Hello,

We rent equipment to parcel carriers and want to add a delivery drone with an unmanned landing station. Each set moves to a new site every few months, and is loaded, leaned on and rained on by people who don't own it. We would take 100 sets a year, at no more than 30,000 euros each.

The drone carries a parcel of up to 230 x 300 x 90 mm, 4 kg with its packaging, over 12 km. In gusts it may touch down 300 mm off its mark. Nobody is on site, so within five minutes of landing it must be ready to leave with another parcel. At busy times it flies every hour; we order any extra spares for that per site. The station keeps at least three parcels until they are called for.

People collect at 0.8 to 1.25 m above the ground, under a shelter at least 500 mm deep. A powered door may press on a hand with no more than 150 N, as the rules for guards say. Somebody will hang on the open service door, so reckon with 100 kg there.

Packed for the road, without the drone, the station may be 2.0 m wide, 2.1 m deep and 2.5 m high. The whole set may weigh 650 kg. It is moved by forklift, with forks 150 x 50 mm on 730 mm centres, or in slings from a lorry crane. On site there is one 230 V, 16 A socket, and air from -10 to 40 degrees C.

The builder is a cabinet and frame shop that can bend sheet up to 2 m long and has two fitters. Tooling for the whole set must stay under 60,000 euros.

Please tell us what you would build.

**Design reasoning**

## What the five minutes decide

I allow 15 kg for the loaded aircraft, or 147 N. With six 22-inch propellers, each lifts 24.5 N over 0.245 m², which takes 157 W ideally. At an assumed 46% overall efficiency, six take 2.0 kW, or 46 A at 44.4 V. At 15 m/s, 12 km lasts 800 s and takes 10.2 Ah.

| Choice | Worked at the limit | Result |
|---|---|---|
| Recharge on the deck | 10.2 Ah in 5 min is 123 A, about 6 kW; the socket gives 3.7 kW | loses |
| Exchange the battery | two 6S 16 Ah blocks in a pack, recharged at leisure | chosen |
| Four propellers of this size | √(6/4) = 1.22 times the power, 12.5 of 16 Ah | too little left for wind |
| Six propellers | 10.2 of 16 Ah | chosen |

A full charge at 7.5 A takes 2.1 h. Two spare packs would allow a flight every 64 min, three every 43 min. So there are four charging bays, one kept free for the returning pack, and four parcel shelves opposite.

## Landing on the roof

Beside a 1.4 m deck, 2.0 x 2.1 m leaves at most 0.7 m, but a rack and a handler need 180 + 450 + 175 = 805 mm. So the deck is the roof, at 2,115 mm. The propellers of a landed aircraft then turn at about 2.4 m, above people and above the tallest fitting on the rim, at 2,272 mm. A raised hand can still reach them, and ISO 13857 asks for 2.7 m or other safeguards, so presence sensors on every side must bar landing and take-off while anyone is near. Each site then needs a second, fenced spot where an aircraft that is kept off can land before its pack runs low.

Two pairs of bars push the feet to the middle. They have 452 mm of travel across and 382 mm front to back, against the 300 mm asked. The opening in the deck is only 300 x 380 mm, and a 5 mm coaming keeps water out of it. Its 30 degree ramps let the feet slide up.

## One handler for boxes and batteries

Separate devices for parcels and packs would double the handler's drives and what they cost. Box and pack therefore have the same two dimples, 140 mm apart, and one fork with two cones carries both. It stands on a turntable on a lift between the racks.

The fork must reach 450 mm, yet rise through the 380 mm opening. A single slide would need at least 450 + 60 = 510 mm of rail. A two-stage telescope is 350 mm long: a rack drives the middle stage, and two ropes send the top stage twice as far.

| Axis | Needs | Has, rated |
|---|---|---|
| Centring | 147 N up a 30 degree ramp, friction 0.3: 156 N | 160 N a bar, 480 peak |
| Trapdoor | 1,400 mm of seal x 0.05 N + 5 N for wipers = 75 N | 80 N |
| Hatch | 20 N weight + 1,270 x 0.05 + 5 N for wipers = 89 N | 130 N |
| Lift | about 20 kg with load: 196 N | 500 N, with brake |
| Turntable | about 1 N m to start it | 11 N m |
| Fork | about 20 N for inertia and wipers | 300 N on the middle stage |
| Battery key | about 1.2 N m over the lock's crest | 1.5 N m, 2.5 peak |

With 5 kg at full reach, 5 x 9.81 x 0.45 = 22 N m tips the turntable, so its strain wave reducer has a crossed-roller output bearing. The lift's 20 mm screw turns at 300 / 20 x 60 = 900 rpm. Fixed below and supported above over 1,590 mm, it may run at about 15.1 x 17 / 1,590² x 10⁷ = 1,015 rpm.

## Letting go on the fork, and not before

Two hooks hold the box by its rim. Their pivots stand inboard of the load, so weight pulls them shut; they open only when the fork has lifted the box.

The pack has a quarter-turn lock. Its cross pin climbs two steel cams and drops into seats, held by disc springs at 220 N against the pack's 44 N. The station's key turns it from below.

Six carbon tubes are clamped between two 2 mm plates. The legs stand under the corner clamps, so a landing goes to the plates; the shell is only squeezed between foot and leg.

## A hatch that mustn't hurt

The opening spans 882 to 1,114 mm above the ground. The hatch opens downward and shuts upward, so its weight works against the closing force: 140 N peak less 20 N leaves 120 N. A light curtain stops it, and a coded switch kills the handler while the hatch is open.

## A cabinet without moulds

A moulded cabinet of this size would use up the tooling money. Cut and bent sheet on a welded frame of 40 mm tube needs no tools, and the longest bend is 1,690 mm.

The rear skin is only 1.5 mm thick, so the door hangs on a tube frame behind it. With 100 kg at the door's edge, the upper hinge pulls 981 x 0.9 / 1.0 = 883 N, and the lower one pushes as hard. Held at floor and header, 1.49 m apart, the jamb takes 593 N at each end. That is 593 x 0.31 = 184 N m at the lower hinge, or about 60 MPa at its screw holes.

For slings there are four pegs with 30 mm necks. With 650 kg on two of them, doubled for jerks, each takes 6.4 kN, at worst 34 mm out: 82 of S235's 235 MPa.

| Pieces | Material | Process |
|---|---|---|
| Plinth, frame, lugs | mild steel S235 | laser, brake, saw; welded, powder coated |
| Front, rear and head skins | steel DC01 | laser, brake |
| Lower and upper sides, door, hatch, deck | aluminium 5052-H32 | laser, brake; deck edges routed |
| Fork stages | aluminium 6061-T6 | laser |
| Arm clamps, nut housing | aluminium 6061-T6 | milled |
| Centre plates | aluminium 7075-T6 | laser |
| Aircraft shells | PC | thermoformed, routed |
| Cargo box | PP | thermoformed, routed |
| Motor pods, skids | PA6-GF30 | moulded |
| Pack case; pack nests | PC-ABS V0; POM | moulded |
| Visor, formers, box guides | PA12 | printed |

Only small pieces needed 200 to 800 times a year get injection moulds. The shells are about a metre across, so they are formed over cheap single-sided moulds. Motors, reducer, rails, ball screws, belts, switchgear and air conditioner are bought.

## Wires that follow the fork

An energy chain feeds the carriage, a spiral lead the turntable, and a flat cable rolls with the telescope to the key. The stop button and the door's switch drop the 48 V contactor and the switched 24 V. A hose drains the moving trapdoor through the floor.

## Building and servicing

1. Weld the lift's mast, mill its rail seats in one set-up, then weld it into the frame.
2. Fit lift, turntable, fork, trapdoor, hatch and the bars' servos, then electrics and shelves.
3. Fit the deck, bars, belts and switches.
4. Close the sides and front, fit the awning, then close the rear and hang the door.
5. Build the aircraft on the bench.

Service is through the rear door, whose opening is 850 x 1,290 mm. Slots set the belts and the gear mesh of trapdoor and hatch, and shims take up the weldment's errors.

## Check against the brief

| Target | Verdict |
|---|---|
| Parcel 230 x 300 x 90 mm | met: floor 254 x 334, 107 mm clear over the dimples |
| 4 kg over 12 km | to be tested; 10.2 of 16 Ah at 15 kg, but the pieces and a 4 kg parcel add up to about 17.5 kg: 12.9 Ah, which leaves little for wind. The pack needs 12.9 x 16 / 10.2 = 20 Ah at the same weight. With 3.8 kg of cells that is 20 x 44.4 / 3.8 = 234 Wh/kg, against 187 now, and whether such cells also give 120 A must be checked. Three such spares, which cost more, then allow a flight every 53 min |
| Landing 300 mm off | travel met for a square landing; the ramps take 156 N at 15 kg but about 182 N at 17.5 kg, over the 160 N rated but within the 480 N peak, needed only for a moment; they and twisted landings are to be tested |
| Ready in 5 min | to be tested; pure travel adds up to about 1.5 min |
| Flight every hour | three spares, which you order per site, give 43 min by estimate, or 20 / 7.5 / 3 = 0.89 h, that is 53 min, with the 20 Ah packs; to be timed, as charging slows toward the end |
| Three parcels kept | room met: four shelves; only two boxes come with the set, so two more must be added, for three kept and one flying |
| Hand-over at 0.8 to 1.25 m | met at the hatch (0.88 to 1.11 m) and keypad (up to 1.24 m); missed by the code reader, at 1.31 m, which must move down beside the hatch |
| Shelter 500 mm deep | met: 628 mm; it folds down |
| 150 N at the door | shutting: 120 N by calculation, 2.5 / 0.015 - 20 = 147 N if the gears lost nothing; to be tested. Opening or reversing: missed, as the weight adds, 140 + 20 = 160 N, so the motor's current must be limited lower on the way down |
| 100 kg on the service door | frame 60 of 235 MPa; hinges missed: with the door at 90 degrees, the upper one's 3 mm leaf takes 883 x 24 / (55 x 3² / 6) = 257 MPa, over stainless steel's 210 or so. Thicker hinges are needed; hinges and leaf to be tested |
| 2.0 x 2.1 x 2.5 m | met: 1.79 x 1.88 x 2.27 m |
| 650 kg | 505 kg budgeted, about 560 kg when the pieces are added up, and the spreader beam comes on top; to be weighed |
| Forks on 730 mm centres | met: pockets 200 x 116 mm |
| Slings | to be tested; the waist overhangs the pegs by about 160 mm, so a wide spreader beam is needed. It must come with the set and be worked out against tipping, as the pegs lie below the centre of gravity |
| 16 A socket | 3.1 of 3.7 kW, about 3.4 with the supplies' losses; missed when the mains sag to 207 V, as that is 16.4 A, so the charger must throttle while the drives run |
| -10 to 40 degrees C, rain | to be tested, once the 400 W air conditioner is worked out against some 0.3 kW of losses plus the sun |
| 2 m bends | met: 1.69 m |
| 30,000 euros; 60,000 for tools | not costed; parts, labour, four injection and three forming moulds must be priced before release |
| 100 sets a year, two fitters | not shown: 2 x 52 / 100 leaves one fitter-week a set, so a first set must be timed and work bought in if it takes longer |
| Leaned on, moved often | tips only at about 505 x 9.81 x 0.67 / 1.05 = 3.2 kN at the waist; skins, awning and road shocks to be tested |

Weak spots, all still open:

- The trapdoor has only 5 N to spare, so it must get the hatch's 50:1 gear motor and be tried cold.
- The hatch must never run without its light curtain. The rules for guards allow 150 N only where such a device also reopens the door; here it only stops it. The curtain must reverse the hatch through a safe control instead, and so must a pressure-sensitive edge along the top of the opening, as a fingertip can be caught before it reaches the beams.
- The turntable has no hard stop. One must be added just past 135 degrees each way, to save the spiral lead.
- The battery cells lie 1 mm under the pack's lid, with only foam between. A deeper case must give them room to swell and a stiff sheet on top; its depth has to be worked out with the lock and the box close below it.
- Pack case and nests have sharp inside corners, and the skins' cut edges aren't broken. The corners need radii before the moulds are cut, and the edges must be deburred before painting.

The model that follows has none of these changes yet. All of them must be made before its release.

design.py (build123d, millimetres) builds the pieces and their assembly, and ends with product, the parts list, where each made piece names the folder of its shop programs. Its other words: bodies: what moves as one, the first standing still; joins: how the copies of a body hold; joints: a tree, each at 0 in the pose drawn; loops: pins that close a linkage; couples: gears, screws, belts and cables; followers: pushed along until they touch; springs: their two ends; cables: drawn only; order: each copy with the way it comes from, and how far; show: about six seconds of the product at work; bends: pressed aside as the other moves; carries: the load of its use; yearly: how many are made in a year; spec: the ratings, loads, sizes and flows of such a product; drives: what moves each axis; tools: tool points with their payload; balances: it walks, flies, swims or balances. Part 1 of 6:

FILE: design.py
"""Six-rotor delivery aircraft hovering over its landing and parcel station."""

import functools
import itertools
import math
from collections import defaultdict
from contextlib import contextmanager

from build123d import *


def four(x, y):
    return [(x, y), (-x, y), (-x, -y), (x, -y)]


def pair(x, y=0):
    return [(x, y), (-x, y)]


def ring(diameter, count, start=0):
    turns = [math.radians(start + 360 * k / count) for k in range(count)]
    return [(diameter / 2 * math.cos(a), diameter / 2 * math.sin(a)) for a in turns]


def about(centres, spots):
    """The pattern of spots, repeated at each centre."""
    return [(cx + x, cy + y) for cx, cy in centres for x, y in spots]


def mirrored(half):
    """A whole outline from its right half."""
    return [*half, *[(-x, y) for x, y in half[::-1]]]


# ---------------------------------------------------------------- sizes: cabinet

SKIN = 1.5
HALF_DEPTH = 800
FLOOR_Z, FLOOR_T = 210, 2
# Corners of the front outline: half width, height
HEEL, WAIST, NECK, CHIN, BROW, RIM = (722, FLOOR_Z), (880, 1050), (648, 1868), (845, 1966), (845, 2075), (785, 2160)
RIM_INNER, RIM_SLOPE, HEAD_BEND_R = 690, BROW[0] - RIM[0], 4
FLANGE, NECK_FLANGE = 40, 575
SEAM_INSET, SEAM_SCREWS = 23, 5  # screws along each slanted edge
SIDE_SCREWS_Y, NECK_SCREWS_X, TAB_SCREWS_Z = (-500, 0, 500), (-480, 90, 480), (1995, 2045)
HEEL_SCREW_X, WAIST_SCREW_X, NECK_SCREW_IN, TAB_SCREW_IN = 685, 845, 25, 20
TAB_SCREWS = [spot for z in TAB_SCREWS_Z for spot in pair(HALF_DEPTH - TAB_SCREW_IN, z)]
SHEET_PILOT, SHEET_CLEAR = 3.7, 5.5  # for ST4.8 tapping screws
CLINCH_HOLE, RIVET_NUT_HOLE = {4: 5.4, 5: 6.4}, 7  # for self-clinching nuts and M5 blind rivet nuts

PLINTH_X, PLINTH_Y, PLINTH_LOW, PLINTH_T = 700, 780, 10, 4
PLINTH_TOP = FLOOR_Z - FLOOR_T
POCKET_X, POCKET_W, POCKET_TOP, TUNNEL_T = 365, 200, 126, 2
FOOT_PLATE, FOOT_PLATE_Z, FOOT_PLATE_T = 60, 84, 20
PEG_Y, PEG_D, PEG_NECK_D, PEG_NECK, PEG_LENGTH, PEG_CHAMFER = 720, 54, 30, 34, 100, 4
PEG_Z = 185  # low enough for the weld to pass under the floor
PEG_SHANK, PEG_WEB_X, WEEP_HOLES = 80, 630, four(570, 400)
GLAND_AT, CHARGER_AT, BACKUP_AT = (-540, 480), (430, 0), (-430, 0)
FLOOR_UNIT_SCREWS, CHARGER_H, BACKUP_H = four(80, 170), 140, 180

TUBE, TUBE_WALL, TUBE_R = 40, 3, 4
DECK_HALF, DECK_Z, DECK_T = 700, 2115, 3
BEAM_TOP = DECK_Z - DECK_T
BEAM_Z, BEAM_OUT = BEAM_TOP - TUBE / 2, DECK_HALF - TUBE / 2
POST_LENGTH, SPAN = BEAM_TOP - TUBE - FLOOR_Z, 2 * (DECK_HALF - TUBE)
POST_X, JOIST_Y, MAST_X = 600, 260, 100
AISLE = JOIST_Y - TUBE / 2  # half the room between joists, rack posts or hatch posts
DECK_SCREWS_X = (-500, 0, 500)
DECK_SCREWS = [spot for a in DECK_SCREWS_X for b in (BEAM_OUT, -BEAM_OUT) for spot in ((a, b), (b, a))]
LUG_T, RIB, VENT = 6, 20, 6.5
KERB_W, KERB_H, DRAINS, DRAIN_D, DRAIN_LENGTH = 8, 21, four(558, 620), 20, 1950
BRUSH_X, BRUSH_W, BRUSH_BACK, BRISTLES_T = DECK_HALF - KERB_W / 2, 10, 5, 3
TRAP_DRAIN, HOSE_AT, HOSE_D, NIPPLE_D, NIPPLE_LENGTH = (130, 150), (558, 560), 10, 8, 24

HATCH_W, HATCH_H, HATCH_Z = 382, 232, 998
SKIN_STUDS_Z, SKIN_STUD_LENGTH, SKIN_STUD_CLEAR, SOCKET_WAY = (920, 1120), 15, 5.8, 18  # under the bezel
SKIN_STUDS = [spot for z in SKIN_STUDS_Z for spot in pair(JOIST_Y, z)]
BEZEL, BEZEL_T = [(321, 839), (728, 562), (735, 600), (103, 1363)], 3
READER_Z, READER_SCREWS = 1309, pair(39)
KEYPAD_AT, KEYPAD_SCREWS = (-32, 1211), pair(84)
CONSOLE = [(188, -38), (130, 38)]
DISPLAY_AT, DISPLAY_W, DISPLAY_H, DISPLAY_DEPTH = (101, 1206.5), 66, 44, 12
DISPLAY, CORNER_PANE = [(64, -33), (177, -33), (134, 24), (64, 24)], [(-177, -33), (-127, -33), (-127, 32)]
FITTING_SCREWS = pair(13)  # lamps, cameras and aerials: two M4 from behind, the lead between them
DOME_AT, TURRET_AT, PADDLE_AT, PADDLE_LEAN = (0, 1826), (-588, 1897), (775, 2033), 22
RIM_FITTINGS_X, RIM_FITTINGS_IN = (0, -560), 85
BEACON_Y, BEACON_UP, BEACON_SHIFT = 700, 50, 28  # along the cabinet; its screws up the chamfer; its axis past them
TURRET_FACE = Plane((0, 0, 42), z_dir=(0.6, -0.75, 0.25)).offset(26)

HINGE_OUT, HINGE_STEP, LEAF_T = 11, 6, 3
HINGE_FIXED, HINGE_MOVING = pair(20, -24), pair(20, 14)
AWNING_HINGE_Z, AWNING_HINGES_X = 1843, (-396, -173, 173, 396)
AWNING_Z, AWNING_T, AWNING_LIP = 1925, 2, 21
AWNING_BACK, AWNING_FRONT, AWNING_DEPTH = 528, 815, 620
AWNING_SCREWS = [(x, -38) for x in range(-475, 476, 190)]
GUARD_SECTION = [(-8, -4), (8, -4), (8, 0), (0, 0), (0, AWNING_LIP), (-8, AWNING_LIP)]
LIGHT_Z, LIGHT_CLIPS_X, CLIP_SCREW, LIGHT_LEAD_AT = 1910, (-280, 0, 280), -17, (482, 1815)
STRUT_X, STRUT_LOW_Z, STRUT_OUT, STRUT_PIN, STRUT_TUBE = 518, 1115, 245, 22, 415
STRUT_SCREWS, STRUT_EAR = [(-5, 20), (-5, -20)], 5.2
STRUT_OPEN = math.hypot(STRUT_OUT - STRUT_PIN, AWNING_Z - STRUT_PIN - STRUT_LOW_Z)
STRUT_SHUT = math.hypot(HINGE_OUT + AWNING_Z - AWNING_HINGE_Z - 2 * STRUT_PIN,
                        AWNING_HINGE_Z - STRUT_OUT + HINGE_OUT - STRUT_LOW_Z)

DOOR_W, DOOR_H, DOOR_Z, DOOR_LAP, DOOR_SWING = 900, 1340, 1020, 25, 180
DOOR_HINGE_X, DOOR_HINGES_Y, LOCK_X = DOOR_W / 2 + 3, (-500, 0, 500), -395
DOOR_LOCKS = {"upper door lock": (LOCK_X, 400), "lower door lock": (LOCK_X, -400)}
LOCK_SCREWS, LOCK_CAM_Z = [(0, 22), (0, -22)], -HINGE_STEP - SKIN - 0.1
DOOR_EARTH, REAR_EARTH, FOAM_SQUEEZE = (340, -300), (540, 820), 1 / 3
COOLER_AT, COOLER_SCREWS, STOP_AT = (-625, 1050), four(120, 230), (-570, 1440)
JAMB_X, JAMB_Y, HEADER_Z, SILL_Z = DOOR_HINGE_X - HINGE_FIXED[0][1], HALF_DEPTH - SKIN - TUBE / 2, 1700, 340
JAMB_SCREWS_Z, RAIL_SCREWS_X = [DOOR_Z + y + u for y in DOOR_HINGES_Y for u, _ in HINGE_FIXED], (-280, 0, 280)
FRAME_SCREWS = [(-JAMB_X, z) for z in JAMB_SCREWS_Z] + [(x, z) for z in (SILL_Z, HEADER_Z) for x in RAIL_SCREWS_X]
# Safety switches of door and hatch: the switch's reach on its lug, its height, the gap, the coded magnet
GUARD_REACH, GUARD_H, GUARD_GAP, MAGNET_H, MAGNET_EAR, MAGNET_STUDS = 70, 14, 4, 18, 10, pair(22)
DOOR_SWITCH_AT = (-340, HEADER_Z - TUBE / 2 - GUARD_REACH)

# ---------------------------------------------------------------- sizes: mechanisms

GUIDE_H, GUIDE_SEAT, BLOCK_SCREWS = 16, 5.5, four(12.5, 12.5)  # MGN15H
LONG_RAIL, LONG_RAIL_SCREWS = 520, [(x, 0) for x in (-240, -80, 80, 240)]  # every fourth hole
SHORT_RAIL, SHORT_RAIL_SCREWS = 350, [(x, 0) for x in (-160, 0, 160)]
RAIL_STOP_D, RAIL_STOP_H, RAIL_STOP_THREAD, RAIL_STOP_OUT = 15, 14.5, 5, 5.5  # its collar overhangs the end of a rail
BAR_STOPS, HATCH_STOPS = pair(LONG_RAIL / 2 + RAIL_STOP_OUT), [(SHORT_RAIL / 2 + RAIL_STOP_OUT, 0)]
TRAP_STOPS = BAR_STOPS[1:]
LIFT_GUIDE_H, LIFT_GUIDE_SEAT, LIFT_BLOCK_SCREWS = 30, 9, four(18, 16)  # HGH20CA
LIFT_RAIL, LIFT_RAIL_W, LIFT_RAIL_Z, LIFT_RAIL_SCREWS = 1680, 20, 1220, [(x, 0) for x in range(-810, 811, 180)]
RAIL_SEAT, RAIL_SEAT_R = 1, 9  # depth of the rails' milled seats, and the radius that the cutter leaves
SHIM, END_FLOAT = 1.5, 3  # a shim pack, peeled to suit the weldment; room between a ball screw's shoulder and its loose bearing

BELT_PITCH, BELT_W, BELT_BACK, BELT_CORD = 5, 9, 1.7, 0.57  # HTD 5M
SMALL_TEETH, LIFT_TEETH, LARGE_TEETH = 15, 20, 30
BELT_SETTING, IDLER_AT, IDLER_R, IDLER_SETTING = 2, (550, 2009), 16, 16  # how far motors and idlers slide each way in their slots
MESH_SETTING, HOUSING_SETTING = 1.2, 1  # likewise the gear motors and the lift's nut housing
PULLEY_W, PULLEY_LENGTH, PULLEY_SET = 13, 23, 18
MODULE, PINION_TEETH, BACKLASH = 1.5, 20, 0.12
PINION_R, PINION_W, PINION_LENGTH, PINION_HUB, PINION_BORE, PINION_SET = MODULE * PINION_TEETH / 2, 10, 20, 20, 8, 15
RACK, RACK_PITCH, LONG_RACK_TEETH, SHORT_RACK_TEETH = 12, math.pi * MODULE, 102, 60
LONG_RACK_SCREWS, SHORT_RACK_SCREWS = [(x, -6) for x in (-210, 0, 210)], [(x, -6) for x in (-120, 0, 120)]
GEARMOTOR_SCREWS, SERVO_SCREWS, LIFT_SERVO_SCREWS = ring(35, 4, 45), ring(46, 2, 45), ring(70, 4, 45)
BEARING_SCREWS, BEARING_BASE, BEARING_H = pair(24), 6, 17  # KFL001
SERVO_FLANGE, SERVO_LENGTH, LIFT_SERVO_FLANGE, LIFT_SERVO_LENGTH = 5, 100, 8, 150
SERVO_SHAFT_D, SERVO_SHAFT_LENGTH = 8, 30
GEARMOTOR_LENGTH, STEPPER_LENGTH = 135, 110
SWITCH_LENGTH, SWITCH_GAP, NUT_FLANGE, FLAT = 50, 1, 10, 0.5

BAR_W, BAR_H, BAR_LENGTH, BAR_OPEN = 30, 15, 1360, 633
BAR_RAIL_X, BAR_LEAD = 407, 10
SPINDLE_OUT, SPINDLE_Z = 750, 2030
BAR_MOTOR, BAR_MOTOR_SCREWS, BAR_MOTOR_IN = (481.5, SPINDLE_Z), ring(46, 2, 90), PULLEY_LENGTH - PULLEY_W
CARRIER_T, CARRIER_HALF, CARRIER_EAR, CARRIER_REACH, CARRIER_NUT = 3, 20, 46, 65, 19
CARRIER_OUT = DECK_HALF + GUIDE_H
LOW_BAR_SCREWS, HIGH_BAR_SCREWS = [(7, -43), (-7, -57)], [(-7, -43), (7, -57)]
BAR_NUT_SCREWS, BAR_SWITCH_X, BAR_SWITCH_Y = pair(19), BAR_OPEN + 7, BEAM_OUT + 10

TRAP_W, TRAP_L, TRAP_R, TRAP_TRAVEL, HATCH_TRAVEL = 300, 380, 10, 450, 250
RAMP_H, RAMP_ANGLE, COAMING_H, COAMING_W = 2.6, 30, 5, 60
RAMP_RUN, RAMP_LAND = RAMP_H / math.tan(math.radians(RAMP_ANGLE)), DECK_T - RAMP_H
SEAL_W, SEAL_H, HATCH_LIP, HATCH_LIP_ANGLE = 5, 2.5, 10, 15
SLIDER_GAP, SLIDER_T, SLIDER_RAIL, SLIDER_RACK_Y = 2, 2, 22, -155
SLIDER_SWITCH, TRAP_OPEN_SWITCH, HATCH_GUARD_AT = (28, -10), 648, (385, JOIST_Y - GUARD_REACH)
# Along each sliding panel's travel: its two ends, block, middle of the rack, pinion
TRAP_ENDS, TRAP_BLOCK, TRAP_RACK, TRAP_PINION = (-280, 205), -40, -35, 190
HATCH_ENDS, HATCH_BLOCK, HATCH_RACK, HATCH_PINION = (-125, 420), 140, 270, 398
HATCH_POST_TOP, TABLE_Z, TABLE_T, TABLE_END = 1150, HATCH_Z - HATCH_H / 2, 2, -258
TABLE_START, TABLE_NOSE = -HALF_DEPTH + SKIN + TUBE, 10 - HALF_DEPTH
TABLE_SCREWS_Y, HOOD_T, HOOD_HALF = (-720, -320), 1.5, 205
CURTAIN_W, CURTAIN_T, CURTAIN_LENGTH, CURTAIN_SCREWS = 16, 12, 224, pair(95)
CURTAIN_Y = TABLE_NOSE + CURTAIN_W / 2
# The guides on the hatch table: height, half the gap at their mouth and at the box, the back stop, its switch
FENCE_H, FENCE_MOUTH, FENCE_X, FENCE_STOP, BOX_SWITCH_X = 20, 190, 131.5, -278.5, 104
FENCE_SCREWS = [(146, -300), (146, -560), (186, -710)]

REACH, FORK_GAP = 450, 92  # from the lift's axis to the middle of a bay; half the gap for the fork
BAY_LEVELS, LEDGE_T, LEDGE_SCREWS_Z = (920, 1150, 1380, 1610), 2, (-18, -48)
NEST_H, NEST_RIM, NEST_WALL, NEST_LEAD, NEST_SCREWS = 20, 14, 2.5, 5, pair(80, 126)
NEST_RIB, NEST_RIBS_X, NEST_RIB_Y, NEST_BOSS_D = 2, (-96, -60, -20, 20, 60, 96), 105, 6
PANEL_X, PANEL_Z, PANEL_T = (MAST_X + REACH) / 2, 1090, 2
PANEL_SCREWS = four((REACH - MAST_X) / 2, 440)
DIN_LEVELS, DIN_SCREWS, STATION_BOARD_Y = (280, 20), pair(150), -260
STATION_BOARD, STATION_BOARD_SCREWS, BOARD_T, SPACER_H = (150, 100), four(70, 45), 1.6, 8
BOARD_PLUGS = {"supply": (-50, 42), "trapdoor": (-8, 42), "hatch": (38, 42), "lamps": (-52, -42), "key": (-28, -42),
               "lift": (-8, -42), "handler": (16, -42), "bars": (46, -42)}
EARTH_STUD = (0, -260)
LOOP_CABLES, LOOP_CLAMP_SCREWS = [(7, 18), (3, 26), (3, 34), (3, 42), (7, 50)], pair(18)  # diameter, height over the clamp's foot
CHAIN_T, CHAIN_R, MAST_CLAMP_Z, CARRIAGE_CLAMP, CHEEK_CLAMP_Z = 15, 48, 1350, (140, 100), 185
TROUGH_W, TROUGH_T, TROUGH_BACK, TROUGH_ENDS, TROUGH_SCREWS_Z = 128, 2, 273, (240, 1400), (300, 820, 1280)
COIL_R, COIL_TURNS = 88, 3
RIBBON_R, RIBBON_BEND, RIBBON_HOLE, BASE_CLIP, PALM_CLIP, RIBBON_CLIP_SCREWS = 12, 168, (0, -125), (0, -90), (0, 120), pair(10)

LIFT_Z, LIFT_DOWN, LIFT_UP, LIFT_LEAD = 405, 15, 1445, 20
LIFT_SCREW_Y, LIFT_BELT_SPAN, LIFT_FOOT_Z, LIFT_FOOT_T, LIFT_HEAD_Z = 262, 100, 350, 8, 1940
SUPPORT_SCREWS, LIFT_NUT_SCREWS = ring(50, 4, 45), ring(47, 4, 45)
CARRIAGE_BACK, CARRIAGE_T, CARRIAGE_H = AISLE + RAIL_SEAT - LIFT_GUIDE_H, 10, 200
CARRIAGE_FRONT = CARRIAGE_BACK - CARRIAGE_T
LIFT_BLOCKS_Z, BUFFERS, HEAD_BUFFERS = (42, 158), pair(55, CARRIAGE_BACK - CARRIAGE_T / 2), pair(22, -33)
HOUSING_W, HOUSING_BACK, HOUSING_H, HOUSING_Z, HOUSING_BORE = 70, 32, 40, 10, 36
HOUSING_THREAD, HOUSING_DRILL, HOUSING_SLOT = 16, 20, 6.6
HOUSING_FRONT, HOUSING_SCREWS = LIFT_SCREW_Y - CARRIAGE_BACK - SHIM, about([(0, HOUSING_H / 2)], four(22, 10))
CHEEK_X, CHEEK_T, PEDESTAL_Z, PEDESTAL_T = 40, 6, 348, 10
REDUCER_H, REDUCER_RATIO, REDUCER_SCREWS, OUTPUT_SCREWS = 45, 50, ring(71, 6), ring(27, 6)
SERVO_PILOT, REDUCER_PILOT, REDUCER_RECESS, OUTPUT_PILOT, PILOT_PLAY = 30, 60, 2.5, 10, 0.02
WAVE_D, WAVE_HUB, WAVE_BORE, WAVE_VENT, WAVE_LEAD = 47.8, 18, SERVO_SHAFT_D + PILOT_PLAY, 5, 0.5
# The wave generator's heights over the turntable's seat: both faces of its cam, its set screw, its shoulder, the end of its hub
WAVE_CAM, WAVE_SET, WAVE_SHOULDER, WAVE_TOP = (6, 13), 17, SERVO_SHAFT_LENGTH - PEDESTAL_T, 22
LIFT_SWITCH_X, LIFT_SWITCH_Y, LIFT_SWITCHES_Z = 60, 248, (LIFT_Z - 5, LIFT_Z + CARRIAGE_H + LIFT_UP - 2)
TURN_SWITCH, FLAG_RADII, FLAG_T, FLAG_SWEEP, FLAG_SCREWS = (0, 50), (42, 72), 5, 140, ring(130, 6, 150)[:2]

FORK_HALF, FORK_T, PALM_T, PAD_H = 175, 6, 5, 10
MIDDLE_Z, PALM_Z = FORK_T + GUIDE_H, 2 * (FORK_T + GUIDE_H)
LOWER_RAIL_X, UPPER_RAIL_X, FORK_BLOCK_Y = 30, 40, 140
FORK_RACK_X, FORK_PINION_Y, FORK_SWITCH = 67, -100, (56, 163)
FORK_IN_STOP, FORK_OUT_STOP = (64, 152), (-43, 125)  # on the base, behind the rack; under the middle stage, behind a block
FORK_PINION = (FORK_RACK_X + PINION_R, FORK_PINION_Y)
SHEAVE_X, SHEAVE_Y, SHEAVE_R, ROPE_Z = 72, 165, 10, MIDDLE_Z + FORK_T + 5.5
ROPE_HOLE, ROPE_END = 3.2, 22
SHEAVES = [(SHEAVE_X, -SHEAVE_Y), (-SHEAVE_X, SHEAVE_Y)]
BASE_ANCHORS = [(s * (SHEAVE_X + SHEAVE_R), s * SHEAVE_Y) for s in (1, -1)]
PALM_ANCHORS = [(s * (SHEAVE_X - SHEAVE_R), s * SHEAVE_Y) for s in (1, -1)]
PILLAR_D, BASE_ANCHOR_H, PALM_ANCHOR_H, PILLAR_THREAD, PILLAR_DRILL = 9, 33, 15, 12, 15
ACTUATOR_SCREWS, HORN_SCREWS, HORN_TOP, ACTUATOR_EAR = [(-15.5, 0), (35.5, 0)], pair(7), 4.5, 2.5
KEY_D, KEY_H, KEY_SLOT, KEY_LEAD, KEY_FLOOR, KEY_SEAT = 23, 10, 6, 1.5, 3, 4
CONES, CONE_D, CONE_TIP, CONE_H, CONE_PLAY = [(0, 70), (0, -70)], 20, 6, 10, 0.3
UNDER_LOAD = 25  # the fork runs in so far below a box or pack, and carries it out as far above its shelf

# ---------------------------------------------------------------- sizes: aircraft, from the plane of its arms

HOVER_Z, MOTOR_R, ARM_D, PROPELLER_R = 3105, 580, 30, 279
ARMS = {0: 166, 60: 261, 120: 261, 180: 166, 240: 261, 300: 261}  # bearing: radius of its clamp
ARM_END, BELLY_Z, CROWN_Z, SKID_H, SHELL_T = 543, -180, 64, 45, 1.4
# The hull and its six arm fairings are one surface, drawn toward these rows from the seam to the flat belly or crown:
# height, half width, half length, reach of a side fairing, reach of a corner fairing
SEAM_ROW = (0, 205, 290, 430, 506)
TUB_ROWS = [SEAM_ROW, (-22, 204, 289, 425, 504), (-30, 203, 289, 290, 430), (-56, 201, 288, 215, 365), (-108, 195, 283, 192, 335),
            (-160, 180, 266, 181, 305), (BELLY_Z, 174, 260, 174, 292), (BELLY_Z, 160, 245, 160, 270)]
CANOPY_ROWS = [SEAM_ROW, (20, 204, 286, 425, 504), (21, 203, 276, 290, 420), (28, 201, 256, 215, 335), (44, 192, 225, 190, 285),
               (62, 166, 185, 166, 235), (CROWN_Z, 136, 165, 136, 200), (CROWN_Z, 104, 148, 104, 168)]
FAIRING_TIP, FAIRING_ROOT = 23, 50  # half widths
ARM_PLAY, SEAM_GAP, SEAM_FLARE = 1, 0.5, 1
FORMER_R, FAIRING_SCREWS = (320, 430), {True: (19, -19), False: (0,)}  # along a side and a corner arm; across it, in canopy and tub
FORMER_T, GASKET_H, GASKET_LIP, GASKET_SQUEEZE = 10, 4, 0.8, 0.3
BAY_W, BAY_L, BAY_R = 294, 374, 14
VISOR_W, VISOR_H, VISOR_Z, EYE_X, EYE_Y, EYE_Z, EYE_D = 204, 104, -104, 55, -288, -94, 16
BELLY_SENSOR_Y, BELLY_SENSOR_SCREWS = -205, pair(55)

PLATE_Z, PLATE_T = 18, 2
PLATE_TOP = PLATE_Z + PLATE_T
CLAMP_L, CLAMP_W, CLAMP_GAP, CLAMP_SCREWS = 32, 50, 0.5, four(10, 19)
LEG_AT = Vector(ARMS[60], 0).rotate(Axis.Z, 60)  # each leg stands on a flange under the four bolts of a corner clamp
LEG_D, LEG_THREAD, LEG_FLANGE_T, LEG_COUNTERSINK = 14, 6, 6, 13.6
LEGS, LEG_LENGTH = four(LEG_AT.X, LEG_AT.Y), -PLATE_TOP - LEG_FLANGE_T - BELLY_Z - SHELL_T
SKID_OUT, SKID_IN, SKID_W, SKID_TOP, SKID_PEG, SKID_KEYWAY = 35, -37, 20, 4, -13, 11.5
BELLY_HOLES = four(LEG_AT.X + SKID_PEG, LEG_AT.Y) + about([(0, BELLY_SENSOR_Y)], BELLY_SENSOR_SCREWS + [(0, 0)])
CANOPY_POSTS, CANOPY_POST_H = four(70, 118), CROWN_Z - SHELL_T - PLATE_TOP
POD_D, POD_LOW, POD_TOP, POD_DECK, POD_PINCH = 68, -16, 19, 4, (-62, -23)
POD_WALL, POD_MOUTH, POD_PIN_X, POD_EAR, POD_WAY, DRAFT = 2.5, -76, -50, 5, 27, 0.6
MOTOR_SCREWS, PROPELLER_SCREWS, POD_CAP_SCREWS = ring(32, 4, 45), ring(20, 4, 45), ring(49, 2, 90)
LIMITER_D, LIMITER_FLANGE, MOTOR_THREAD = 6, 1, 6
MOTOR_H, HUB_H, BLADE_BEARINGS = 33, 8, (75, -25, 25, 105, -35, 35)
# Radius, chord, thickness, blade angle
BLADE = [(12, 16, 4, 0), (24, 20, 4.4, 4), (45, 31, 5, 12), (85, 46, 4.6, 17), (130, 49, 4, 14), (180, 43, 3, 10), (230, 32, 2.2, 8),
         (PROPELLER_R, 14, 1.4, 6.5)]
POWER_BOARD, POWER_BOARD_Y, POWER_BOARD_SCREWS = (110, 90), 90, four(50, 40)
MOTOR_PADS, PACK_TERMINALS = (42, 24), [(-27, 12), (-27, -12)]
HUB_PLUGS = {"autopilot": (-14, -39), "computer": (20, -39), "rear hook": (-14, 39), "front hook": (14, 39)}
AUTOPILOT_Y, COMPUTER_Y, COMPUTER_SCREWS, RECEIVERS = -55, -120, pair(48), pair(78, -56)

BOX_W, BOX_L, BOX_H, BOX_T, BOX_FLANGE, BOX_DRAFT, BOX_RIM_R = 288, 368, 130, 2, 8, 3, 12
BOX_TOP, LID_T, LID_PLUG_R, LID_PLUG_T = -53, 3, 22, 10
LID_PLUG = [size - 2 * (BOX_FLANGE + BOX_T) - 1 for size in (BOX_W, BOX_L)]
HOOK_Z, HOOK_IN, HOOK_T, HOOK_SWING = -34, 7, 8, 40  # hooks, guides
HOOK_Y, BOX_RISE, BOX_PLAY = BOX_L / 2 - HOOK_IN, 2, 0.6
CRADLE_SCREWS, CRADLE_SCREW_Z = [x for x, _ in ACTUATOR_SCREWS], -14
PLASTIC_PILOT = 2.3  # for ST2.9 tapping screws
GUIDE_SCREWS = [(-8, -26), (-26, -8)]
PACK_W, PACK_L, PACK_H, PACK_WALL, PACK_LID_Z = 240, 220, 58, 2.5, 51.5
PACK_RIB_H = 40  # carries the lock's pull to the end walls
CELLS, CELL_W, CELL_L, CELL_H = pair(65), 100, 180, 48
PACK_SHOULDER, PACK_LEAD_ANGLE, PACK_PLAY = 53, 15, 0.4
PACK_SCREWS, CONTACT_AT, CHARGE_AT, SOCKET_SCREWS = four(60, 101), (-92, 99), (105, 100), pair(8, 16)
# Length of the connector's body, diameter of its two power pins, their distance from its middle, how deep they engage
FLIGHT_PLUG, CHARGE_PLUG = (40, 6, 9, 12), (22, 3, 4, 8)
LOCK_SPRING_H, LOCK_DRAW = 8.1, 1.5  # the disc springs with the lock open; how much further the ramp squeezes them
BRIDGE_HALF, BRIDGE_H, BRIDGE_T = 29.5, 18, 1.5
# The lock's ramp: half widths of its slot and over its two cams; heights of base, seat, crest and stop; slope
CAM_IN, CAM_OUT, CAM_BASE, CAM_SEAT, CAM_CREST, CAM_STOP, CAM_ANGLE = 5.5, 10, 2, 4.4, 5, 8, 15
CAM_LENGTH, CAM_SLOT, CAM_STOP_T, CAM_SCREWS, LOCK_SENSOR_SCREWS = 52, 34, 5, [(0, 21.5), (0, -21.5)], [(26, 0), (38, 0)]
LOCK_D, LOCK_COLLAR_D, LOCK_COLLAR, LOCK_TANG, LOCK_TANG_W, LOCK_PIN_D, LOCK_PIN = 10, 21, 2.5, 7, 4, 4, 30
LOCK_CLIP_Z, LOCK_CLIP_D, LOCK_CLIP_W, LOCK_PIN_HOLE = PACK_H - 4, 8, 1.05, LOCK_PIN_D - 0.03
LOCK_PIN_Z, LOCK_TOP = PACK_H + PLATE_T + BRIDGE_T + CAM_SEAT + LOCK_PIN_D / 2 - LOCK_DRAW, PACK_H + 15
DESCENT = HOVER_Z + BELLY_Z - SKID_H - DECK_Z - COAMING_H
BAR_PLAY = 0.1  # between a closed bar and the feet
BAR_TRAVEL = {axis: round(BAR_OPEN - BAR_W / 2 - BAR_PLAY - foot, 1) for axis, foot in (("x", LEG_AT.X + SKID_OUT), ("y", LEG_AT.Y + SKID_W / 2))}

PITCH = {3: 0.5, 4: 0.7, 5: 0.8, 6: 1, 8: 1.25, 20: 2.5}

# ---------------------------------------------------------------- features

ADD, CUT = Mode.ADD, Mode.SUBTRACT
CENTRE = [(0, 0)]


def level(z=0):
    """Sketch plane (x, y) at a height; depths run up."""
    return Plane.XY.offset(z)


def upright(y=0):
    """Sketch plane (x, z); depths run toward -y."""
    return Plane.XZ.offset(-y)


def across(x=0):
    """Sketch plane (y, z); depths run toward +x."""
    return Plane.YZ.offset(x)


def pad(plane, corners, depth, mode=ADD, radius=0, draft=0):
    with BuildSketch(plane) as outline:
        Polygon(*corners, align=None)
        if radius:
            fillet(outline.vertices(), radius)
    extrude(outline.sketch, depth, dir=plane.z_dir, taper=draft, mode=mode)


def block(x0, x1, y0, y1, z0, z1, mode=ADD):
    pad(level(z0), [(x0, y0), (x1, y0), (x1, y1), (x0, y1)], z1 - z0, mode)


def slab(plane, width, height, radius, depth, spots=CENTRE, mode=ADD, draft=0):
    with BuildSketch(plane) as outline:
        with Locations(*spots):
            RectangleRounded(width, height, radius)
    extrude(outline.sketch, depth, dir=plane.z_dir, taper=draft, mode=mode)


def window(plane, width, height, radius, depth, spots=CENTRE):
    slab(plane, width, height, radius, depth, spots, CUT)


def boss(plane, diameter, depth, spots=CENTRE, mode=ADD, draft=0):
    with BuildSketch(plane) as outline:
        with Locations(*spots):
            Circle(diameter / 2)
    extrude(outline.sketch, depth, dir=plane.z_dir, taper=draft, mode=mode)


def holes(plane, diameter, depth, spots=CENTRE):
    boss(plane, diameter, depth, spots, CUT)


def slot(plane, start, end, width, depth):
    with BuildSketch(plane) as outline:
        SlotCenterPoint((Vector(start) + Vector(end)) / 2, end, width)
    extrude(outline.sketch, depth, dir=plane.z_dir, mode=CUT)


def slotted(plane, width, depth, spots, setting):
    """Holes drawn out each way by a setting (x, y)."""
    for spot in spots:
        slot(plane, Vector(spot) - setting, Vector(spot) + setting, width, depth)


def hexagon(plane, flats, depth, mode=ADD):
    with BuildSketch(plane) as outline:
        RegularPolygon(flats / 2, 6, major_radius=False)
    extrude(outline.sketch, depth, dir=plane.z_dir, mode=mode)


def turned(profile, rounds=None, at=(0, 0), mode=ADD):
    """Revolves (r, z) corners about an upright axis; rounds: {index of a corner: its radius}."""
    with BuildSketch(Plane((*at, 0), (1, 0, 0), (0, -1, 0))) as outline:
        Polygon(*profile, align=None)
        for index, radius in (rounds or {}).items():
            fillet(outline.vertices().sort_by_distance((*profile[index], 0))[0], radius)
    revolve(outline.sketch, Axis((*at, 0), (0, 0, 1)), mode=mode)


def folded(plane, path, t, spans, radius=0):
    """Sheet folded along a path, metal on its left, inside radius t at least. spans: how far it runs square to the
    plane, as a half width or (from, to); a list gives one for each corner of the path."""
    spans = [s if isinstance(s, tuple) else (-s, s) for s in (spans if isinstance(spans, list) else [spans] * len(path))]
    points = [plane.from_local_coords(p) for p in path]
    ways = [(b - a).normalized() for a, b in zip(points, points[1:])]
    turns = [0, *(math.atan2(a.cross(b).dot(plane.z_dir), a.dot(b)) for a, b in zip(ways, ways[1:])), 0]
    inside = max(radius, t)
    radii = [inside + t if turn > 0 else -inside for turn in turns]
    backs = [r * math.tan(turn / 2) for r, turn in zip(radii, turns)]
    for k, way in enumerate(ways):
        left, start, end = plane.z_dir.cross(way), backs[k], (points[k + 1] - points[k]).length - backs[k + 1]
        (a0, a1), (b0, b1) = spans[k], spans[k + 1]
        pad(Plane(points[k], way, -left), [(start, a0), (end, b0), (end, b1), (start, a1)], -t)
        if turns[k + 1]:
            root = points[k] + way * end
            with BuildSketch(Plane(root, left, way)) as edge:
                Polygon((0, b0), (t, b0), (t, b1), (0, b1), align=None)
            hinge = Axis(root + left * radii[k + 1], plane.z_dir * turns[k + 1])
            revolve(edge.sketch, hinge, abs(math.degrees(turns[k + 1])))


def box_tube(plane, length, width=TUBE, height=TUBE, wall=TUBE_WALL, radius=TUBE_R):
    slab(plane, width, height, radius, length)
    window(plane, width - 2 * wall, height - 2 * wall, radius - wall, length)


def fitting_holes(plane, spots):
    holes(plane, 4.5, -SKIN, about(spots, FITTING_SCREWS))
    holes(plane, 9, -SKIN, spots)


# ---------------------------------------------------------------- plinth and frame


def foot_notches(half):
    """Opens both lower corners of a plinth wall for a spanner on the levelling feet."""
    for s in (1, -1):
        pad(upright(60), [(s * half, 80), (s * (half - 40), 62), (s * (half - 40), 35), (s * (half - 72), 35),
                          (s * (half - 72), 0), (s * half, 0)], 60, CUT)


def make_plinth_end():
    with BuildPart() as part:
        folded(across(), [(50, PLINTH_TOP), (0, PLINTH_TOP), (0, PLINTH_LOW)], PLINTH_T, PLINTH_X - PLINTH_T)
        window(upright(), POCKET_W, 2 * POCKET_TOP, TUNNEL_T, -PLINTH_T, pair(POCKET_X))
        foot_notches(PLINTH_X)
    return part.part


def make_plinth_side():
    with BuildPart() as part:
        folded(across(), [(0, PLINTH_TOP), (0, PLINTH_LOW), (35, PLINTH_LOW)], PLINTH_T, PLINTH_Y)
        foot_notches(PLINTH_Y)
        holes(upright(), PEG_NECK_D + 0.4, -PLINTH_T, pair(PEG_Y, PEG_Z))
    return part.part


def make_fork_tunnel():
    with BuildPart() as part:
        folded(upright(), mirrored([(-POCKET_W / 2, PLINTH_LOW), (-POCKET_W / 2, POCKET_TOP)]), TUNNEL_T, PLINTH_Y - PLINTH_T)
    return part.part


def make_floor_bearer():
    half = PLINTH_X - PLINTH_T
    with BuildPart() as part:
        box_tube(across(-half), 2 * half, TUBE, PLINTH_TOP - POCKET_TOP - TUNNEL_T, 2)
        holes(upright(), VENT, TUBE)
    return part.part


def make_foot_plate():
    with BuildPart() as part:
        slab(level(), FOOT_PLATE, FOOT_PLATE, 4, FOOT_PLATE_T)
        holes(level(), 20, FOOT_PLATE_T)
    return part.part


def make_lifting_peg():
    neck, head, c = PEG_NECK_D / 2, PEG_D / 2, PEG_CHAMFER
    with BuildPart() as part:
        turned([(0, -PEG_SHANK), (neck - 1, -PEG_SHANK), (neck, 1 - PEG_SHANK), (neck, PEG_NECK), (head - c, PEG_NECK),
                (head, PEG_NECK + c), (head, PEG_LENGTH - c), (head - c, PEG_LENGTH), (0, PEG_LENGTH)])
    return part.part


def make_peg_web():
    """Holds the inner end of a lifting peg, so that the plinth's wall takes the sling's pull in its own plane."""
    wall, top, low = PLINTH_Y - PLINTH_T, PLINTH_TOP - PLINTH_T, PEG_Z - 45
    with BuildPart() as part:
        pad(across(-LUG_T / 2), [(DECK_HALF, low), (wall, low), (wall, top - 6), (wall - 6, top), (DECK_HALF, top)], LUG_T)
        holes(across(-LUG_T / 2), PEG_NECK_D + 0.4, LUG_T, [(PEG_Y, PEG_Z)])
    return part.part


def make_floor():
    with BuildPart() as part:
        slab(level(), 2 * HEEL[0], 2 * HALF_DEPTH, 2, -FLOOR_T)
        holes(level(), SHEET_PILOT, -FLOOR_T, [spot for y in SIDE_SCREWS_Y for spot in pair(HEEL_SCREW_X, y)])
        holes(level(), SHEET_PILOT, -FLOOR_T, about([CHARGER_AT, BACKUP_AT], FLOOR_UNIT_SCREWS))
        holes(level(), 20.5, -FLOOR_T, [GLAND_AT, HOSE_AT, *DRAINS])
        holes(level(), VENT, -FLOOR_T, WEEP_HOLES)
    return part.part


def make_corner_post():
    with BuildPart() as part:
        box_tube(level(), POST_LENGTH, wall=2)
        holes(upright(), VENT, TUBE, [(0, 15)])
    return part.part


PANEL_HOLES = [(0, PANEL_Z - FLOOR_Z + y) for _, y in PANEL_SCREWS[1:3]]


def make_rack_post():
    with BuildPart() as part:
        box_tube(level(), POST_LENGTH, wall=2)
        holes(upright(), SHEET_PILOT, TUBE, [(0, bay + z - FLOOR_Z) for bay in BAY_LEVELS for z in LEDGE_SCREWS_Z])
        holes(upright(), SHEET_PILOT, -TUBE, PANEL_HOLES)
    return part.part


def mast_tube():
    with BuildPart() as part:
        box_tube(level(), POST_LENGTH, wall=5, radius=6)
    return part.part


def make_mast_post():
    """The seats of both rails, each with a shoulder, are milled in one set-up once the mast is welded."""
    with BuildPart() as part:
        add(mast_tube())
        window(upright(RAIL_SEAT - TUBE / 2), 2 * TUBE, LIFT_RAIL + 2 * RAIL_SEAT_R, RAIL_SEAT_R, RAIL_SEAT,
               [(TUBE - LIFT_RAIL_W / 2, LIFT_RAIL_Z - FLOOR_Z)])
        holes(across(), 4, TUBE, [(0, z - FLOOR_Z) for z in TROUGH_SCREWS_Z])
        holes(upright(), 5, TUBE, [(0, LIFT_RAIL_Z + x - FLOOR_Z) for x, _ in LIFT_RAIL_SCREWS])
        holes(upright(), 5, -TUBE, PANEL_HOLES)
    return part.part


def make_hatch_post():
    rail = HATCH_Z - HATCH_BLOCK - HATCH_TRAVEL / 2 - FLOOR_Z
    with BuildPart() as part:
        box_tube(level(), HATCH_POST_TOP - FLOOR_Z)
        holes(across(-TUBE / 2), 3, TUBE, [(SLIDER_RAIL - TUBE / 2, rail + x) for x, _ in SHORT_RAIL_SCREWS])
        holes(across(-TUBE / 2), 4, TUBE, [(SLIDER_RAIL - TUBE / 2, rail - x) for x, _ in HATCH_STOPS])
        for diameter, way in ((SKIN_STUD_CLEAR, 1), (SOCKET_WAY, -1)):
            holes(upright(), diameter, way * TUBE, [(0, z - FLOOR_Z) for z in SKIN_STUDS_Z])
    return part.part


def make_sill_rail():
    with BuildPart() as part:
        box_tube(across(TUBE / 2 - POST_X), 2 * POST_X - TUBE, wall=2)
        holes(level(), VENT, -TUBE)
    return part.part


def make_table_arm():
    with BuildPart() as part:
        box_tube(upright(), TABLE_START - TABLE_END)
        holes(level(), RIVET_NUT_HOLE, TUBE, [(0, y - TABLE_START) for y in TABLE_SCREWS_Y])
    return part.part


def make_neck_rail():
    with BuildPart() as part:
        box_tube(upright(SPAN / 2), SPAN, wall=2)
        holes(level(), SHEET_PILOT, TUBE, [(0, y) for y in SIDE_SCREWS_Y])
    return part.part


def make_door_jamb():
    with BuildPart() as part:
        box_tube(level(FLOOR_Z), HEADER_Z - TUBE / 2 - FLOOR_Z, wall=2)
        holes(upright(), RIVET_NUT_HOLE, -TUBE, [(0, z) for z in JAMB_SCREWS_Z])
    return part.part


def door_rail(half):
    box_tube(across(-half), 2 * half, wall=2)
    holes(upright(), RIVET_NUT_HOLE, -TUBE, [(x, 0) for x in RAIL_SCREWS_X])


def make_door_header():
    with BuildPart() as part:
        door_rail(POST_X + TUBE / 2)
    return part.part


def make_door_sill():
    with BuildPart() as part:
        door_rail(JAMB_X - TUBE / 2)
    return part.part


def make_header_tie():
    with BuildPart() as part:
        box_tube(upright(JAMB_Y - TUBE / 2), JAMB_Y - TUBE / 2 - DECK_HALF, wall=2)
        holes(level(), VENT, -TUBE, [(0, DECK_HALF + 30)])
    return part.part


def make_joist():
    with BuildPart() as part:
        box_tube(across(-SPAN / 2), SPAN)
        for diameter, spots in ((3, LONG_RAIL_SCREWS), (4, TRAP_STOPS)):
            holes(upright(TUBE / 2), diameter, TUBE, about([(TRAP_BLOCK + TRAP_TRAVEL / 2, TUBE / 2 - SLIDER_RAIL)], spots))
        holes(upright(TUBE / 2), 8, TUBE, [(TRAP_OPEN_SWITCH, TUBE / 2 - SLIDER_RAIL)])
    return part.part


def make_deck_beam():
    with BuildPart() as part:
        box_tube(across(-DECK_HALF), 2 * DECK_HALF)
        pad(level(-TUBE), mirrored([(BEAM_OUT - TUBE, -TUBE), (BEAM_OUT + TUBE, TUBE)]), 2 * TUBE, Mode.INTERSECT)
        for diameter, spots in ((3, LONG_RAIL_SCREWS), (4, BAR_STOPS)):
            holes(upright(), diameter, -TUBE, about(pair(BAR_RAIL_X), spots))
        holes(level(), RIVET_NUT_HOLE, TUBE, [(x, 0) for x in DECK_SCREWS_X])
    return part.part


def make_spindle_lug():
    """Carries one end of a centring spindle, which is laid into its slot from the side."""
    root, top = DECK_HALF - SPINDLE_OUT, BEAM_Z + 15 - SPINDLE_Z
    with BuildPart() as part:
        pad(level(), [(-22, -34), (22, -34), (22, 34), (-20, top), (root, top), (root, 32), (-22, 32)], LUG_T)
        slot(level(), (0, 0), (30, 0), 14, LUG_T)
        holes(level(), 6, LUG_T, [(0, x) for x, _ in BEARING_SCREWS])
    return part.part


def make_servo_lug():
    """Its slots tension the belt."""
    with BuildPart() as part:
        block(-30, 30, -32, BEAM_TOP - TUBE - BAR_MOTOR[1], 0, LUG_T)
        slotted(level(), 30.4, LUG_T, CENTRE, (BELT_SETTING, 0))  # 40 mm servo flange: pilot 30, M4 on a circle of 46
        slotted(level(), 4.5, LUG_T, BAR_MOTOR_SCREWS, (BELT_SETTING, 0))
    return part.part


def make_idler_lug():
    with BuildPart() as part:
        block(-15, 15, -IDLER_SETTING - 12, BEAM_TOP - TUBE - IDLER_AT[1], -LUG_T, 0)
        slotted(level(), 6.4, -LUG_T, CENTRE, (0, IDLER_SETTING))
    return part.part


def make_gearmotor_lug():
    """Its slots set the pinion's mesh."""
    with BuildPart() as part:
        pad(level(), [(-30, -95), (40, -95), (40, 34), (-30, 34)], LUG_T, radius=4)
        for width, spots in ((22.2, CENTRE), (4.4, GEARMOTOR_SCREWS)):  # 42 mm planetary gearbox: pilot 22, M4 on a circle of 35
            slotted(level(), width, LUG_T, spots, (0, MESH_SETTING))
        holes(level(), 8, LUG_T, [SLIDER_SWITCH])
    return part.part


def make_switch_lug():
    with BuildPart() as part:
        block(-25, 25, -15, GUARD_REACH, -LUG_T, 0)
        holes(level(), 4.5, -LUG_T, FITTING_SCREWS)
        holes(level(), 9, -LUG_T)
    return part.part


def make_limit_lug():
    with BuildPart() as part:
        block(-12, MAST_X - TUBE / 2 - LIFT_SWITCH_X, -12, 12, -LUG_T, 0)
        holes(level(), 8, -LUG_T)
    return part.part

def make_bar_switch_lug():
    """Holds a home switch between the runs of a belt, where the flat of a bar's carrier passes its face."""
    with BuildPart() as part:
        block(-12, BEAM_TOP - TUBE - SPINDLE_Z, -12, 12, -LUG_T, 0)
        holes(level(), 8, -LUG_T)
    return part.part


def make_mast_foot():
    """Carries the lift's screw and lower buffers, and its servo in slots that tension the belt."""
    half, buffers = MAST_X - TUBE / 2, about([(0, -LIFT_SCREW_Y)], BUFFERS)
    with BuildPart() as part:
        pad(level(), mirrored([(half, -75), (half, 60), (45, LIFT_BELT_SPAN + 42)]), -LIFT_FOOT_T, radius=6)
        for width, spots in ((50.4, CENTRE), (5.7, LIFT_SERVO_SCREWS)):  # 60 mm servo flange: pilot 50, M5 on a circle of 70
            slotted(level(), width, -LIFT_FOOT_T, about([(0, LIFT_BELT_SPAN)], spots), (0, BELT_SETTING))
        holes(level(), 5, -LIFT_FOOT_T, SUPPORT_SCREWS)
        slot(level(), (0, 0), (0, -90), 18, -LIFT_FOOT_T)
        holes(level(), 6, -LIFT_FOOT_T, buffers)
    return part.part


def make_mast_head():
    """Carries the screw's upper bearing, and on its tongue the buffers that stop the nut housing."""
    half = MAST_X - TUBE / 2
    with BuildPart() as part:
        pad(level(), mirrored([(36, -46), (56, -TUBE / 2), (half, -TUBE / 2), (half, TUBE / 2)]), LUG_T, radius=2)
        slot(level(), (0, 0), (0, -60), 14, LUG_T)
        holes(level(), 6, LUG_T, BEARING_SCREWS + HEAD_BUFFERS)
    return part.part


# ---------------------------------------------------------------- skins and doors


def seam_spots(low, high):
    """Screws along a slanted edge of the front outline."""
    low, run = Vector(low), Vector(high) - Vector(low)
    way = run.normalized()
    first, step = low + way.rotate(Axis.Z, 90) * SEAM_INSET, (run.length - 130) / (SEAM_SCREWS - 1)
    start = 85 if high == WAIST else 45
    return [tuple(first + way * (start + k * step))[:2] for k in range(SEAM_SCREWS)]


SEAM = mirrored(seam_spots(HEEL, WAIST) + seam_spots(WAIST, NECK))


def end_flanges(low, high):
    """The returns of a side skin, to which the front and rear skins are screwed."""
    run, half = Vector(high[0] - low[0], 0, high[1] - low[1]), HALF_DEPTH - SKIN
    folded(Plane((low[0], 0, low[1]), (0, 1, 0), run), mirrored([(-half, FLANGE), (-half, 0)]), SKIN, (16, run.length - 16))
    holes(upright(HALF_DEPTH), CLINCH_HOLE[5], 2 * HALF_DEPTH, seam_spots(low, high))


def neck_cuts():
    window(level(NECK[1] - 2), TUBE + 6, TUBE + 6, 3, 4, [(POST_X, BEAM_OUT), (POST_X, -BEAM_OUT)])
    holes(level(NECK[1] - 2), 6.5, 4, [(POST_X, y) for y in SIDE_SCREWS_Y])


def make_lower_side():
    with BuildPart() as part:
        folded(upright(), [(HEEL[0] - 50, HEEL[1]), HEEL, WAIST, (WAIST[0] - 48, WAIST[1])], SKIN, HALF_DEPTH - 6)
        end_flanges(HEEL, WAIST)
        holes(level(HEEL[1]), SHEET_CLEAR, SKIN, [(HEEL_SCREW_X, y) for y in SIDE_SCREWS_Y])
        holes(level(WAIST[1]), SHEET_CLEAR, -SKIN, [(WAIST_SCREW_X, y) for y in SIDE_SCREWS_Y])
    return part.part


def make_upper_side():
    with BuildPart() as part:
        folded(upright(), [(WAIST[0] - 48, WAIST[1]), WAIST, NECK, (POST_X - 15, NECK[1])], SKIN, HALF_DEPTH - 6)
        end_flanges(WAIST, NECK)
        holes(level(WAIST[1]), CLINCH_HOLE[5], SKIN, [(WAIST_SCREW_X, y) for y in SIDE_SCREWS_Y])
        neck_cuts()
    return part.part


CHAMFER_WAY = Vector(RIM[0] - BROW[0], 0, RIM[1] - BROW[1]).normalized()
BEACON_SEAT = Plane(Vector(BROW[0], BEACON_Y, BROW[1]) + CHAMFER_WAY * BEACON_UP, (0, 1, 0), Vector(0, 1, 0).cross(CHAMFER_WAY))


def head_side():
    inside = HALF_DEPTH - SKIN
    folded(upright(), [(POST_X - 15, NECK[1]), NECK, CHIN, BROW, RIM, (RIM_INNER, RIM[1])], SKIN,
           [inside, inside, inside, inside - SKIN, inside - RIM_SLOPE - 3.5, RIM_INNER - SKIN], HEAD_BEND_R)
    neck_cuts()
    holes(across(CHIN[0]), SHEET_CLEAR, -SKIN, TAB_SCREWS)


def make_right_eave():
    with BuildPart() as part:
        head_side()
    return part.part


def make_left_eave():
    with BuildPart() as part:
        head_side()
        fitting_holes(BEACON_SEAT, CENTRE)
    return part.part


def fascia():
    """Front and rear of the head; y is the height and z points outward."""
    neck, tab, tab_low, tab_high = NECK[1], CHIN[0] - SKIN, TAB_SCREWS_Z[0] - 15, TAB_SCREWS_Z[1] + 15
    pad(level(), mirrored([(NECK_FLANGE + 2, neck + 5), (NECK_FLANGE + 2, neck), NECK, CHIN, (CHIN[0], tab_low - 2),
                           (tab - 5, tab_low - 2), (tab - 5, tab_high + 2)]), -SKIN)
    folded(across(), [(RIM[1], RIM_INNER - HALF_DEPTH), (RIM[1], -RIM_SLOPE), (BROW[1], 0), (tab_high + 2, 0)], SKIN,
           [RIM_INNER, RIM[0], BROW[0], BROW[0]], HEAD_BEND_R)
    folded(across(), [(neck + 5, 0), (neck, 0), (neck, -FLANGE)], SKIN, NECK_FLANGE)
    folded(upright(), mirrored([(tab, -32), (tab, 0)]), SKIN, (-tab_high, -tab_low))
    holes(across(-tab), SHEET_PILOT, 2 * tab, [(z, -TAB_SCREW_IN) for z in TAB_SCREWS_Z])
    holes(upright(neck), CLINCH_HOLE[5], -SKIN, [(x, -NECK_SCREW_IN) for x in NECK_SCREWS_X])


PADDLES = [Pos(s * PADDLE_AT[0], PADDLE_AT[1]) * Rot(0, 0, s * PADDLE_LEAN) for s in (1, -1)]
RIM_TOP, RIM_SPOTS = upright(RIM[1] - SKIN), [(x, -RIM_FITTINGS_IN) for x in RIM_FITTINGS_X]


def make_front_fascia():
    with BuildPart() as part:
        fascia()
        fitting_holes(level(), [TURRET_AT])
        for place in PADDLES:
            fitting_holes(Plane(place), CENTRE)
        fitting_holes(RIM_TOP, RIM_SPOTS)
    return part.part


def make_rear_fascia():
    with BuildPart() as part:
        fascia()
        fitting_holes(RIM_TOP, RIM_SPOTS[1:])
    return part.part


def end_skin():
    """The six-sided face; y is the height and z points outward."""
    neck = NECK[1]
    pad(level(), mirrored([HEEL, WAIST, NECK, (NECK_FLANGE + 2, neck), (NECK_FLANGE + 2, neck - 5)]), -SKIN)
    folded(across(), [(neck, -FLANGE), (neck, 0), (neck - 5, 0)], SKIN, NECK_FLANGE)
    holes(level(), SHEET_CLEAR, -SKIN, SEAM)
    holes(upright(neck), SHEET_CLEAR, SKIN, [(x, -NECK_SCREW_IN) for x in NECK_SCREWS_X])


def console_cuts(depth):
    window(level(), HATCH_W, HATCH_H, 6, depth, [(0, HATCH_Z)])
    window(level(), 67, 57, 3, depth, [(0, READER_Z)])
    window(level(), 155, 53, 3, depth, [KEYPAD_AT])
    window(level(), DISPLAY_W, DISPLAY_H, 2, depth, [DISPLAY_AT])
    holes(level(), 3.4, depth, about([(0, READER_Z)], READER_SCREWS) + about([KEYPAD_AT], KEYPAD_SCREWS))


def make_front_skin():
    with BuildPart() as part:
        end_skin()
        console_cuts(-SKIN)
        holes(level(), 5.5, -SKIN, about([(x, AWNING_HINGE_Z) for x in AWNING_HINGES_X], HINGE_FIXED))
        holes(level(), 5.5, -SKIN, mirrored(about([(STRUT_X, STRUT_LOW_Z)], STRUT_SCREWS)))
        fitting_holes(level(), [DOME_AT])
        holes(level(), 9, -SKIN, [LIGHT_LEAD_AT])
        holes(level(), 5, -SKIN, SKIN_STUDS)
    return part.part


def door_hinge_spots(pattern, height):
    return [(DOOR_HINGE_X - v, height + y + u) for y in DOOR_HINGES_Y for u, v in pattern]


DOOR_NUTS = door_hinge_spots(HINGE_MOVING, 0) + about(DOOR_LOCKS.values(), LOCK_SCREWS)
DOOR_MAGNET_AT = (DOOR_SWITCH_AT[0], DOOR_SWITCH_AT[1] - DOOR_Z)


def make_rear_skin():
    with BuildPart() as part:
        end_skin()
        window(level(), DOOR_W - 2 * DOOR_LAP, DOOR_H - 2 * DOOR_LAP, 20, -SKIN, [(0, DOOR_Z)])
        holes(level(), 5.5, -SKIN, [*door_hinge_spots(HINGE_FIXED, DOOR_Z), *FRAME_SCREWS, *about([COOLER_AT], COOLER_SCREWS), REAR_EARTH])
        window(level(), 190, 150, 10, -SKIN, about([COOLER_AT], [(0, 120), (0, -120)]))
        holes(level(), 40, -SKIN, [COOLER_AT])
        fitting_holes(level(), [STOP_AT])
    return part.part


def make_hatch_bezel():
    """Doubles the skin round the hatch, the keypad and the reader."""
    with BuildPart() as part:
        pad(level(), mirrored(BEZEL), BEZEL_T, radius=3)
        console_cuts(BEZEL_T)
    return part.part


def make_console_frame():
    with BuildPart() as part:
        pad(level(), mirrored(CONSOLE), 3, radius=2)
        window(level(), 181, 67, 2, 3, [(KEYPAD_AT[0], 0)])
        pad(level(), DISPLAY, 3, CUT)
        pad(level(), CORNER_PANE, 3, CUT)
    return part.part


def make_display_window():
    with BuildPart() as part:
        with BuildSketch():
            Polygon(*DISPLAY, align=None)
            offset(amount=-0.3)
        extrude(amount=3)
    return part.part


def make_corner_window():
    with BuildPart() as part:
        with BuildSketch():
            Polygon(*CORNER_PANE, align=None)
            offset(amount=-0.3)
        extrude(amount=3)
    return part.part


def make_service_door():
    with BuildPart() as part:
        slab(level(), DOOR_W, DOOR_H, 20, -LEAF_T)
        holes(level(), CLINCH_HOLE[5], -LEAF_T, DOOR_NUTS)
        holes(level(), 22.5, -LEAF_T, DOOR_LOCKS.values())
        holes(level(), 5.5, -LEAF_T, [DOOR_EARTH])
        holes(level(), 4, -LEAF_T, about([DOOR_MAGNET_AT], MAGNET_STUDS))
    return part.part


def make_door_rib():
    with BuildPart() as part:
        box_tube(upright(DOOR_H / 2 - 60), DOOR_H - 120, RIB, RIB, 3)
    return part.part


def make_insulation_mat():
    with BuildPart() as part:
        slab(level(), 2 * HALF_DEPTH - 80, 680, 10, 12)
    return part.part


def make_door_seal():
    free = (HINGE_STEP - LEAF_T) / (1 - FOAM_SQUEEZE)
    with BuildPart() as part:
        slab(level(), DOOR_W - 34, DOOR_H - 34, 28, free)
        window(level(), DOOR_W - 2 * DOOR_LAP, DOOR_H - 2 * DOOR_LAP, 20, free)
    return part.part


def make_lock_cam():
    """Its bent wing draws the door onto the seal."""
    with BuildPart() as part:
        folded(across(), [(26, -4), (12, 0), (-11, 0)], 3, [(-40, 0), (-45, 11), (-45, 11)])
        block(-4.1, 4.1, -4.1, 4.1, -3, 0, CUT)  # the lock's 8 mm square
    return part.part


def deck_blank():
    with BuildPart() as part:
        slab(level(), 2 * DECK_HALF, 2 * DECK_HALF, 5, DECK_T)
        window(level(), TRAP_W, TRAP_L, TRAP_R, DECK_T)
        holes(level(), 6, DECK_T, DECK_SCREWS)
        holes(level(), DRAIN_D + 0.3, DECK_T, DRAINS)
    return part.part


def make_deck():
    """The edge of its opening is a ramp, up which the bars push a foot that has landed on the trapdoor."""
    with BuildPart() as part:
        add(deck_blank())
        slab(level(DECK_T - RAMP_H), TRAP_W, TRAP_L, TRAP_R, RAMP_H, mode=CUT, draft=RAMP_ANGLE - 90)
    return part.part
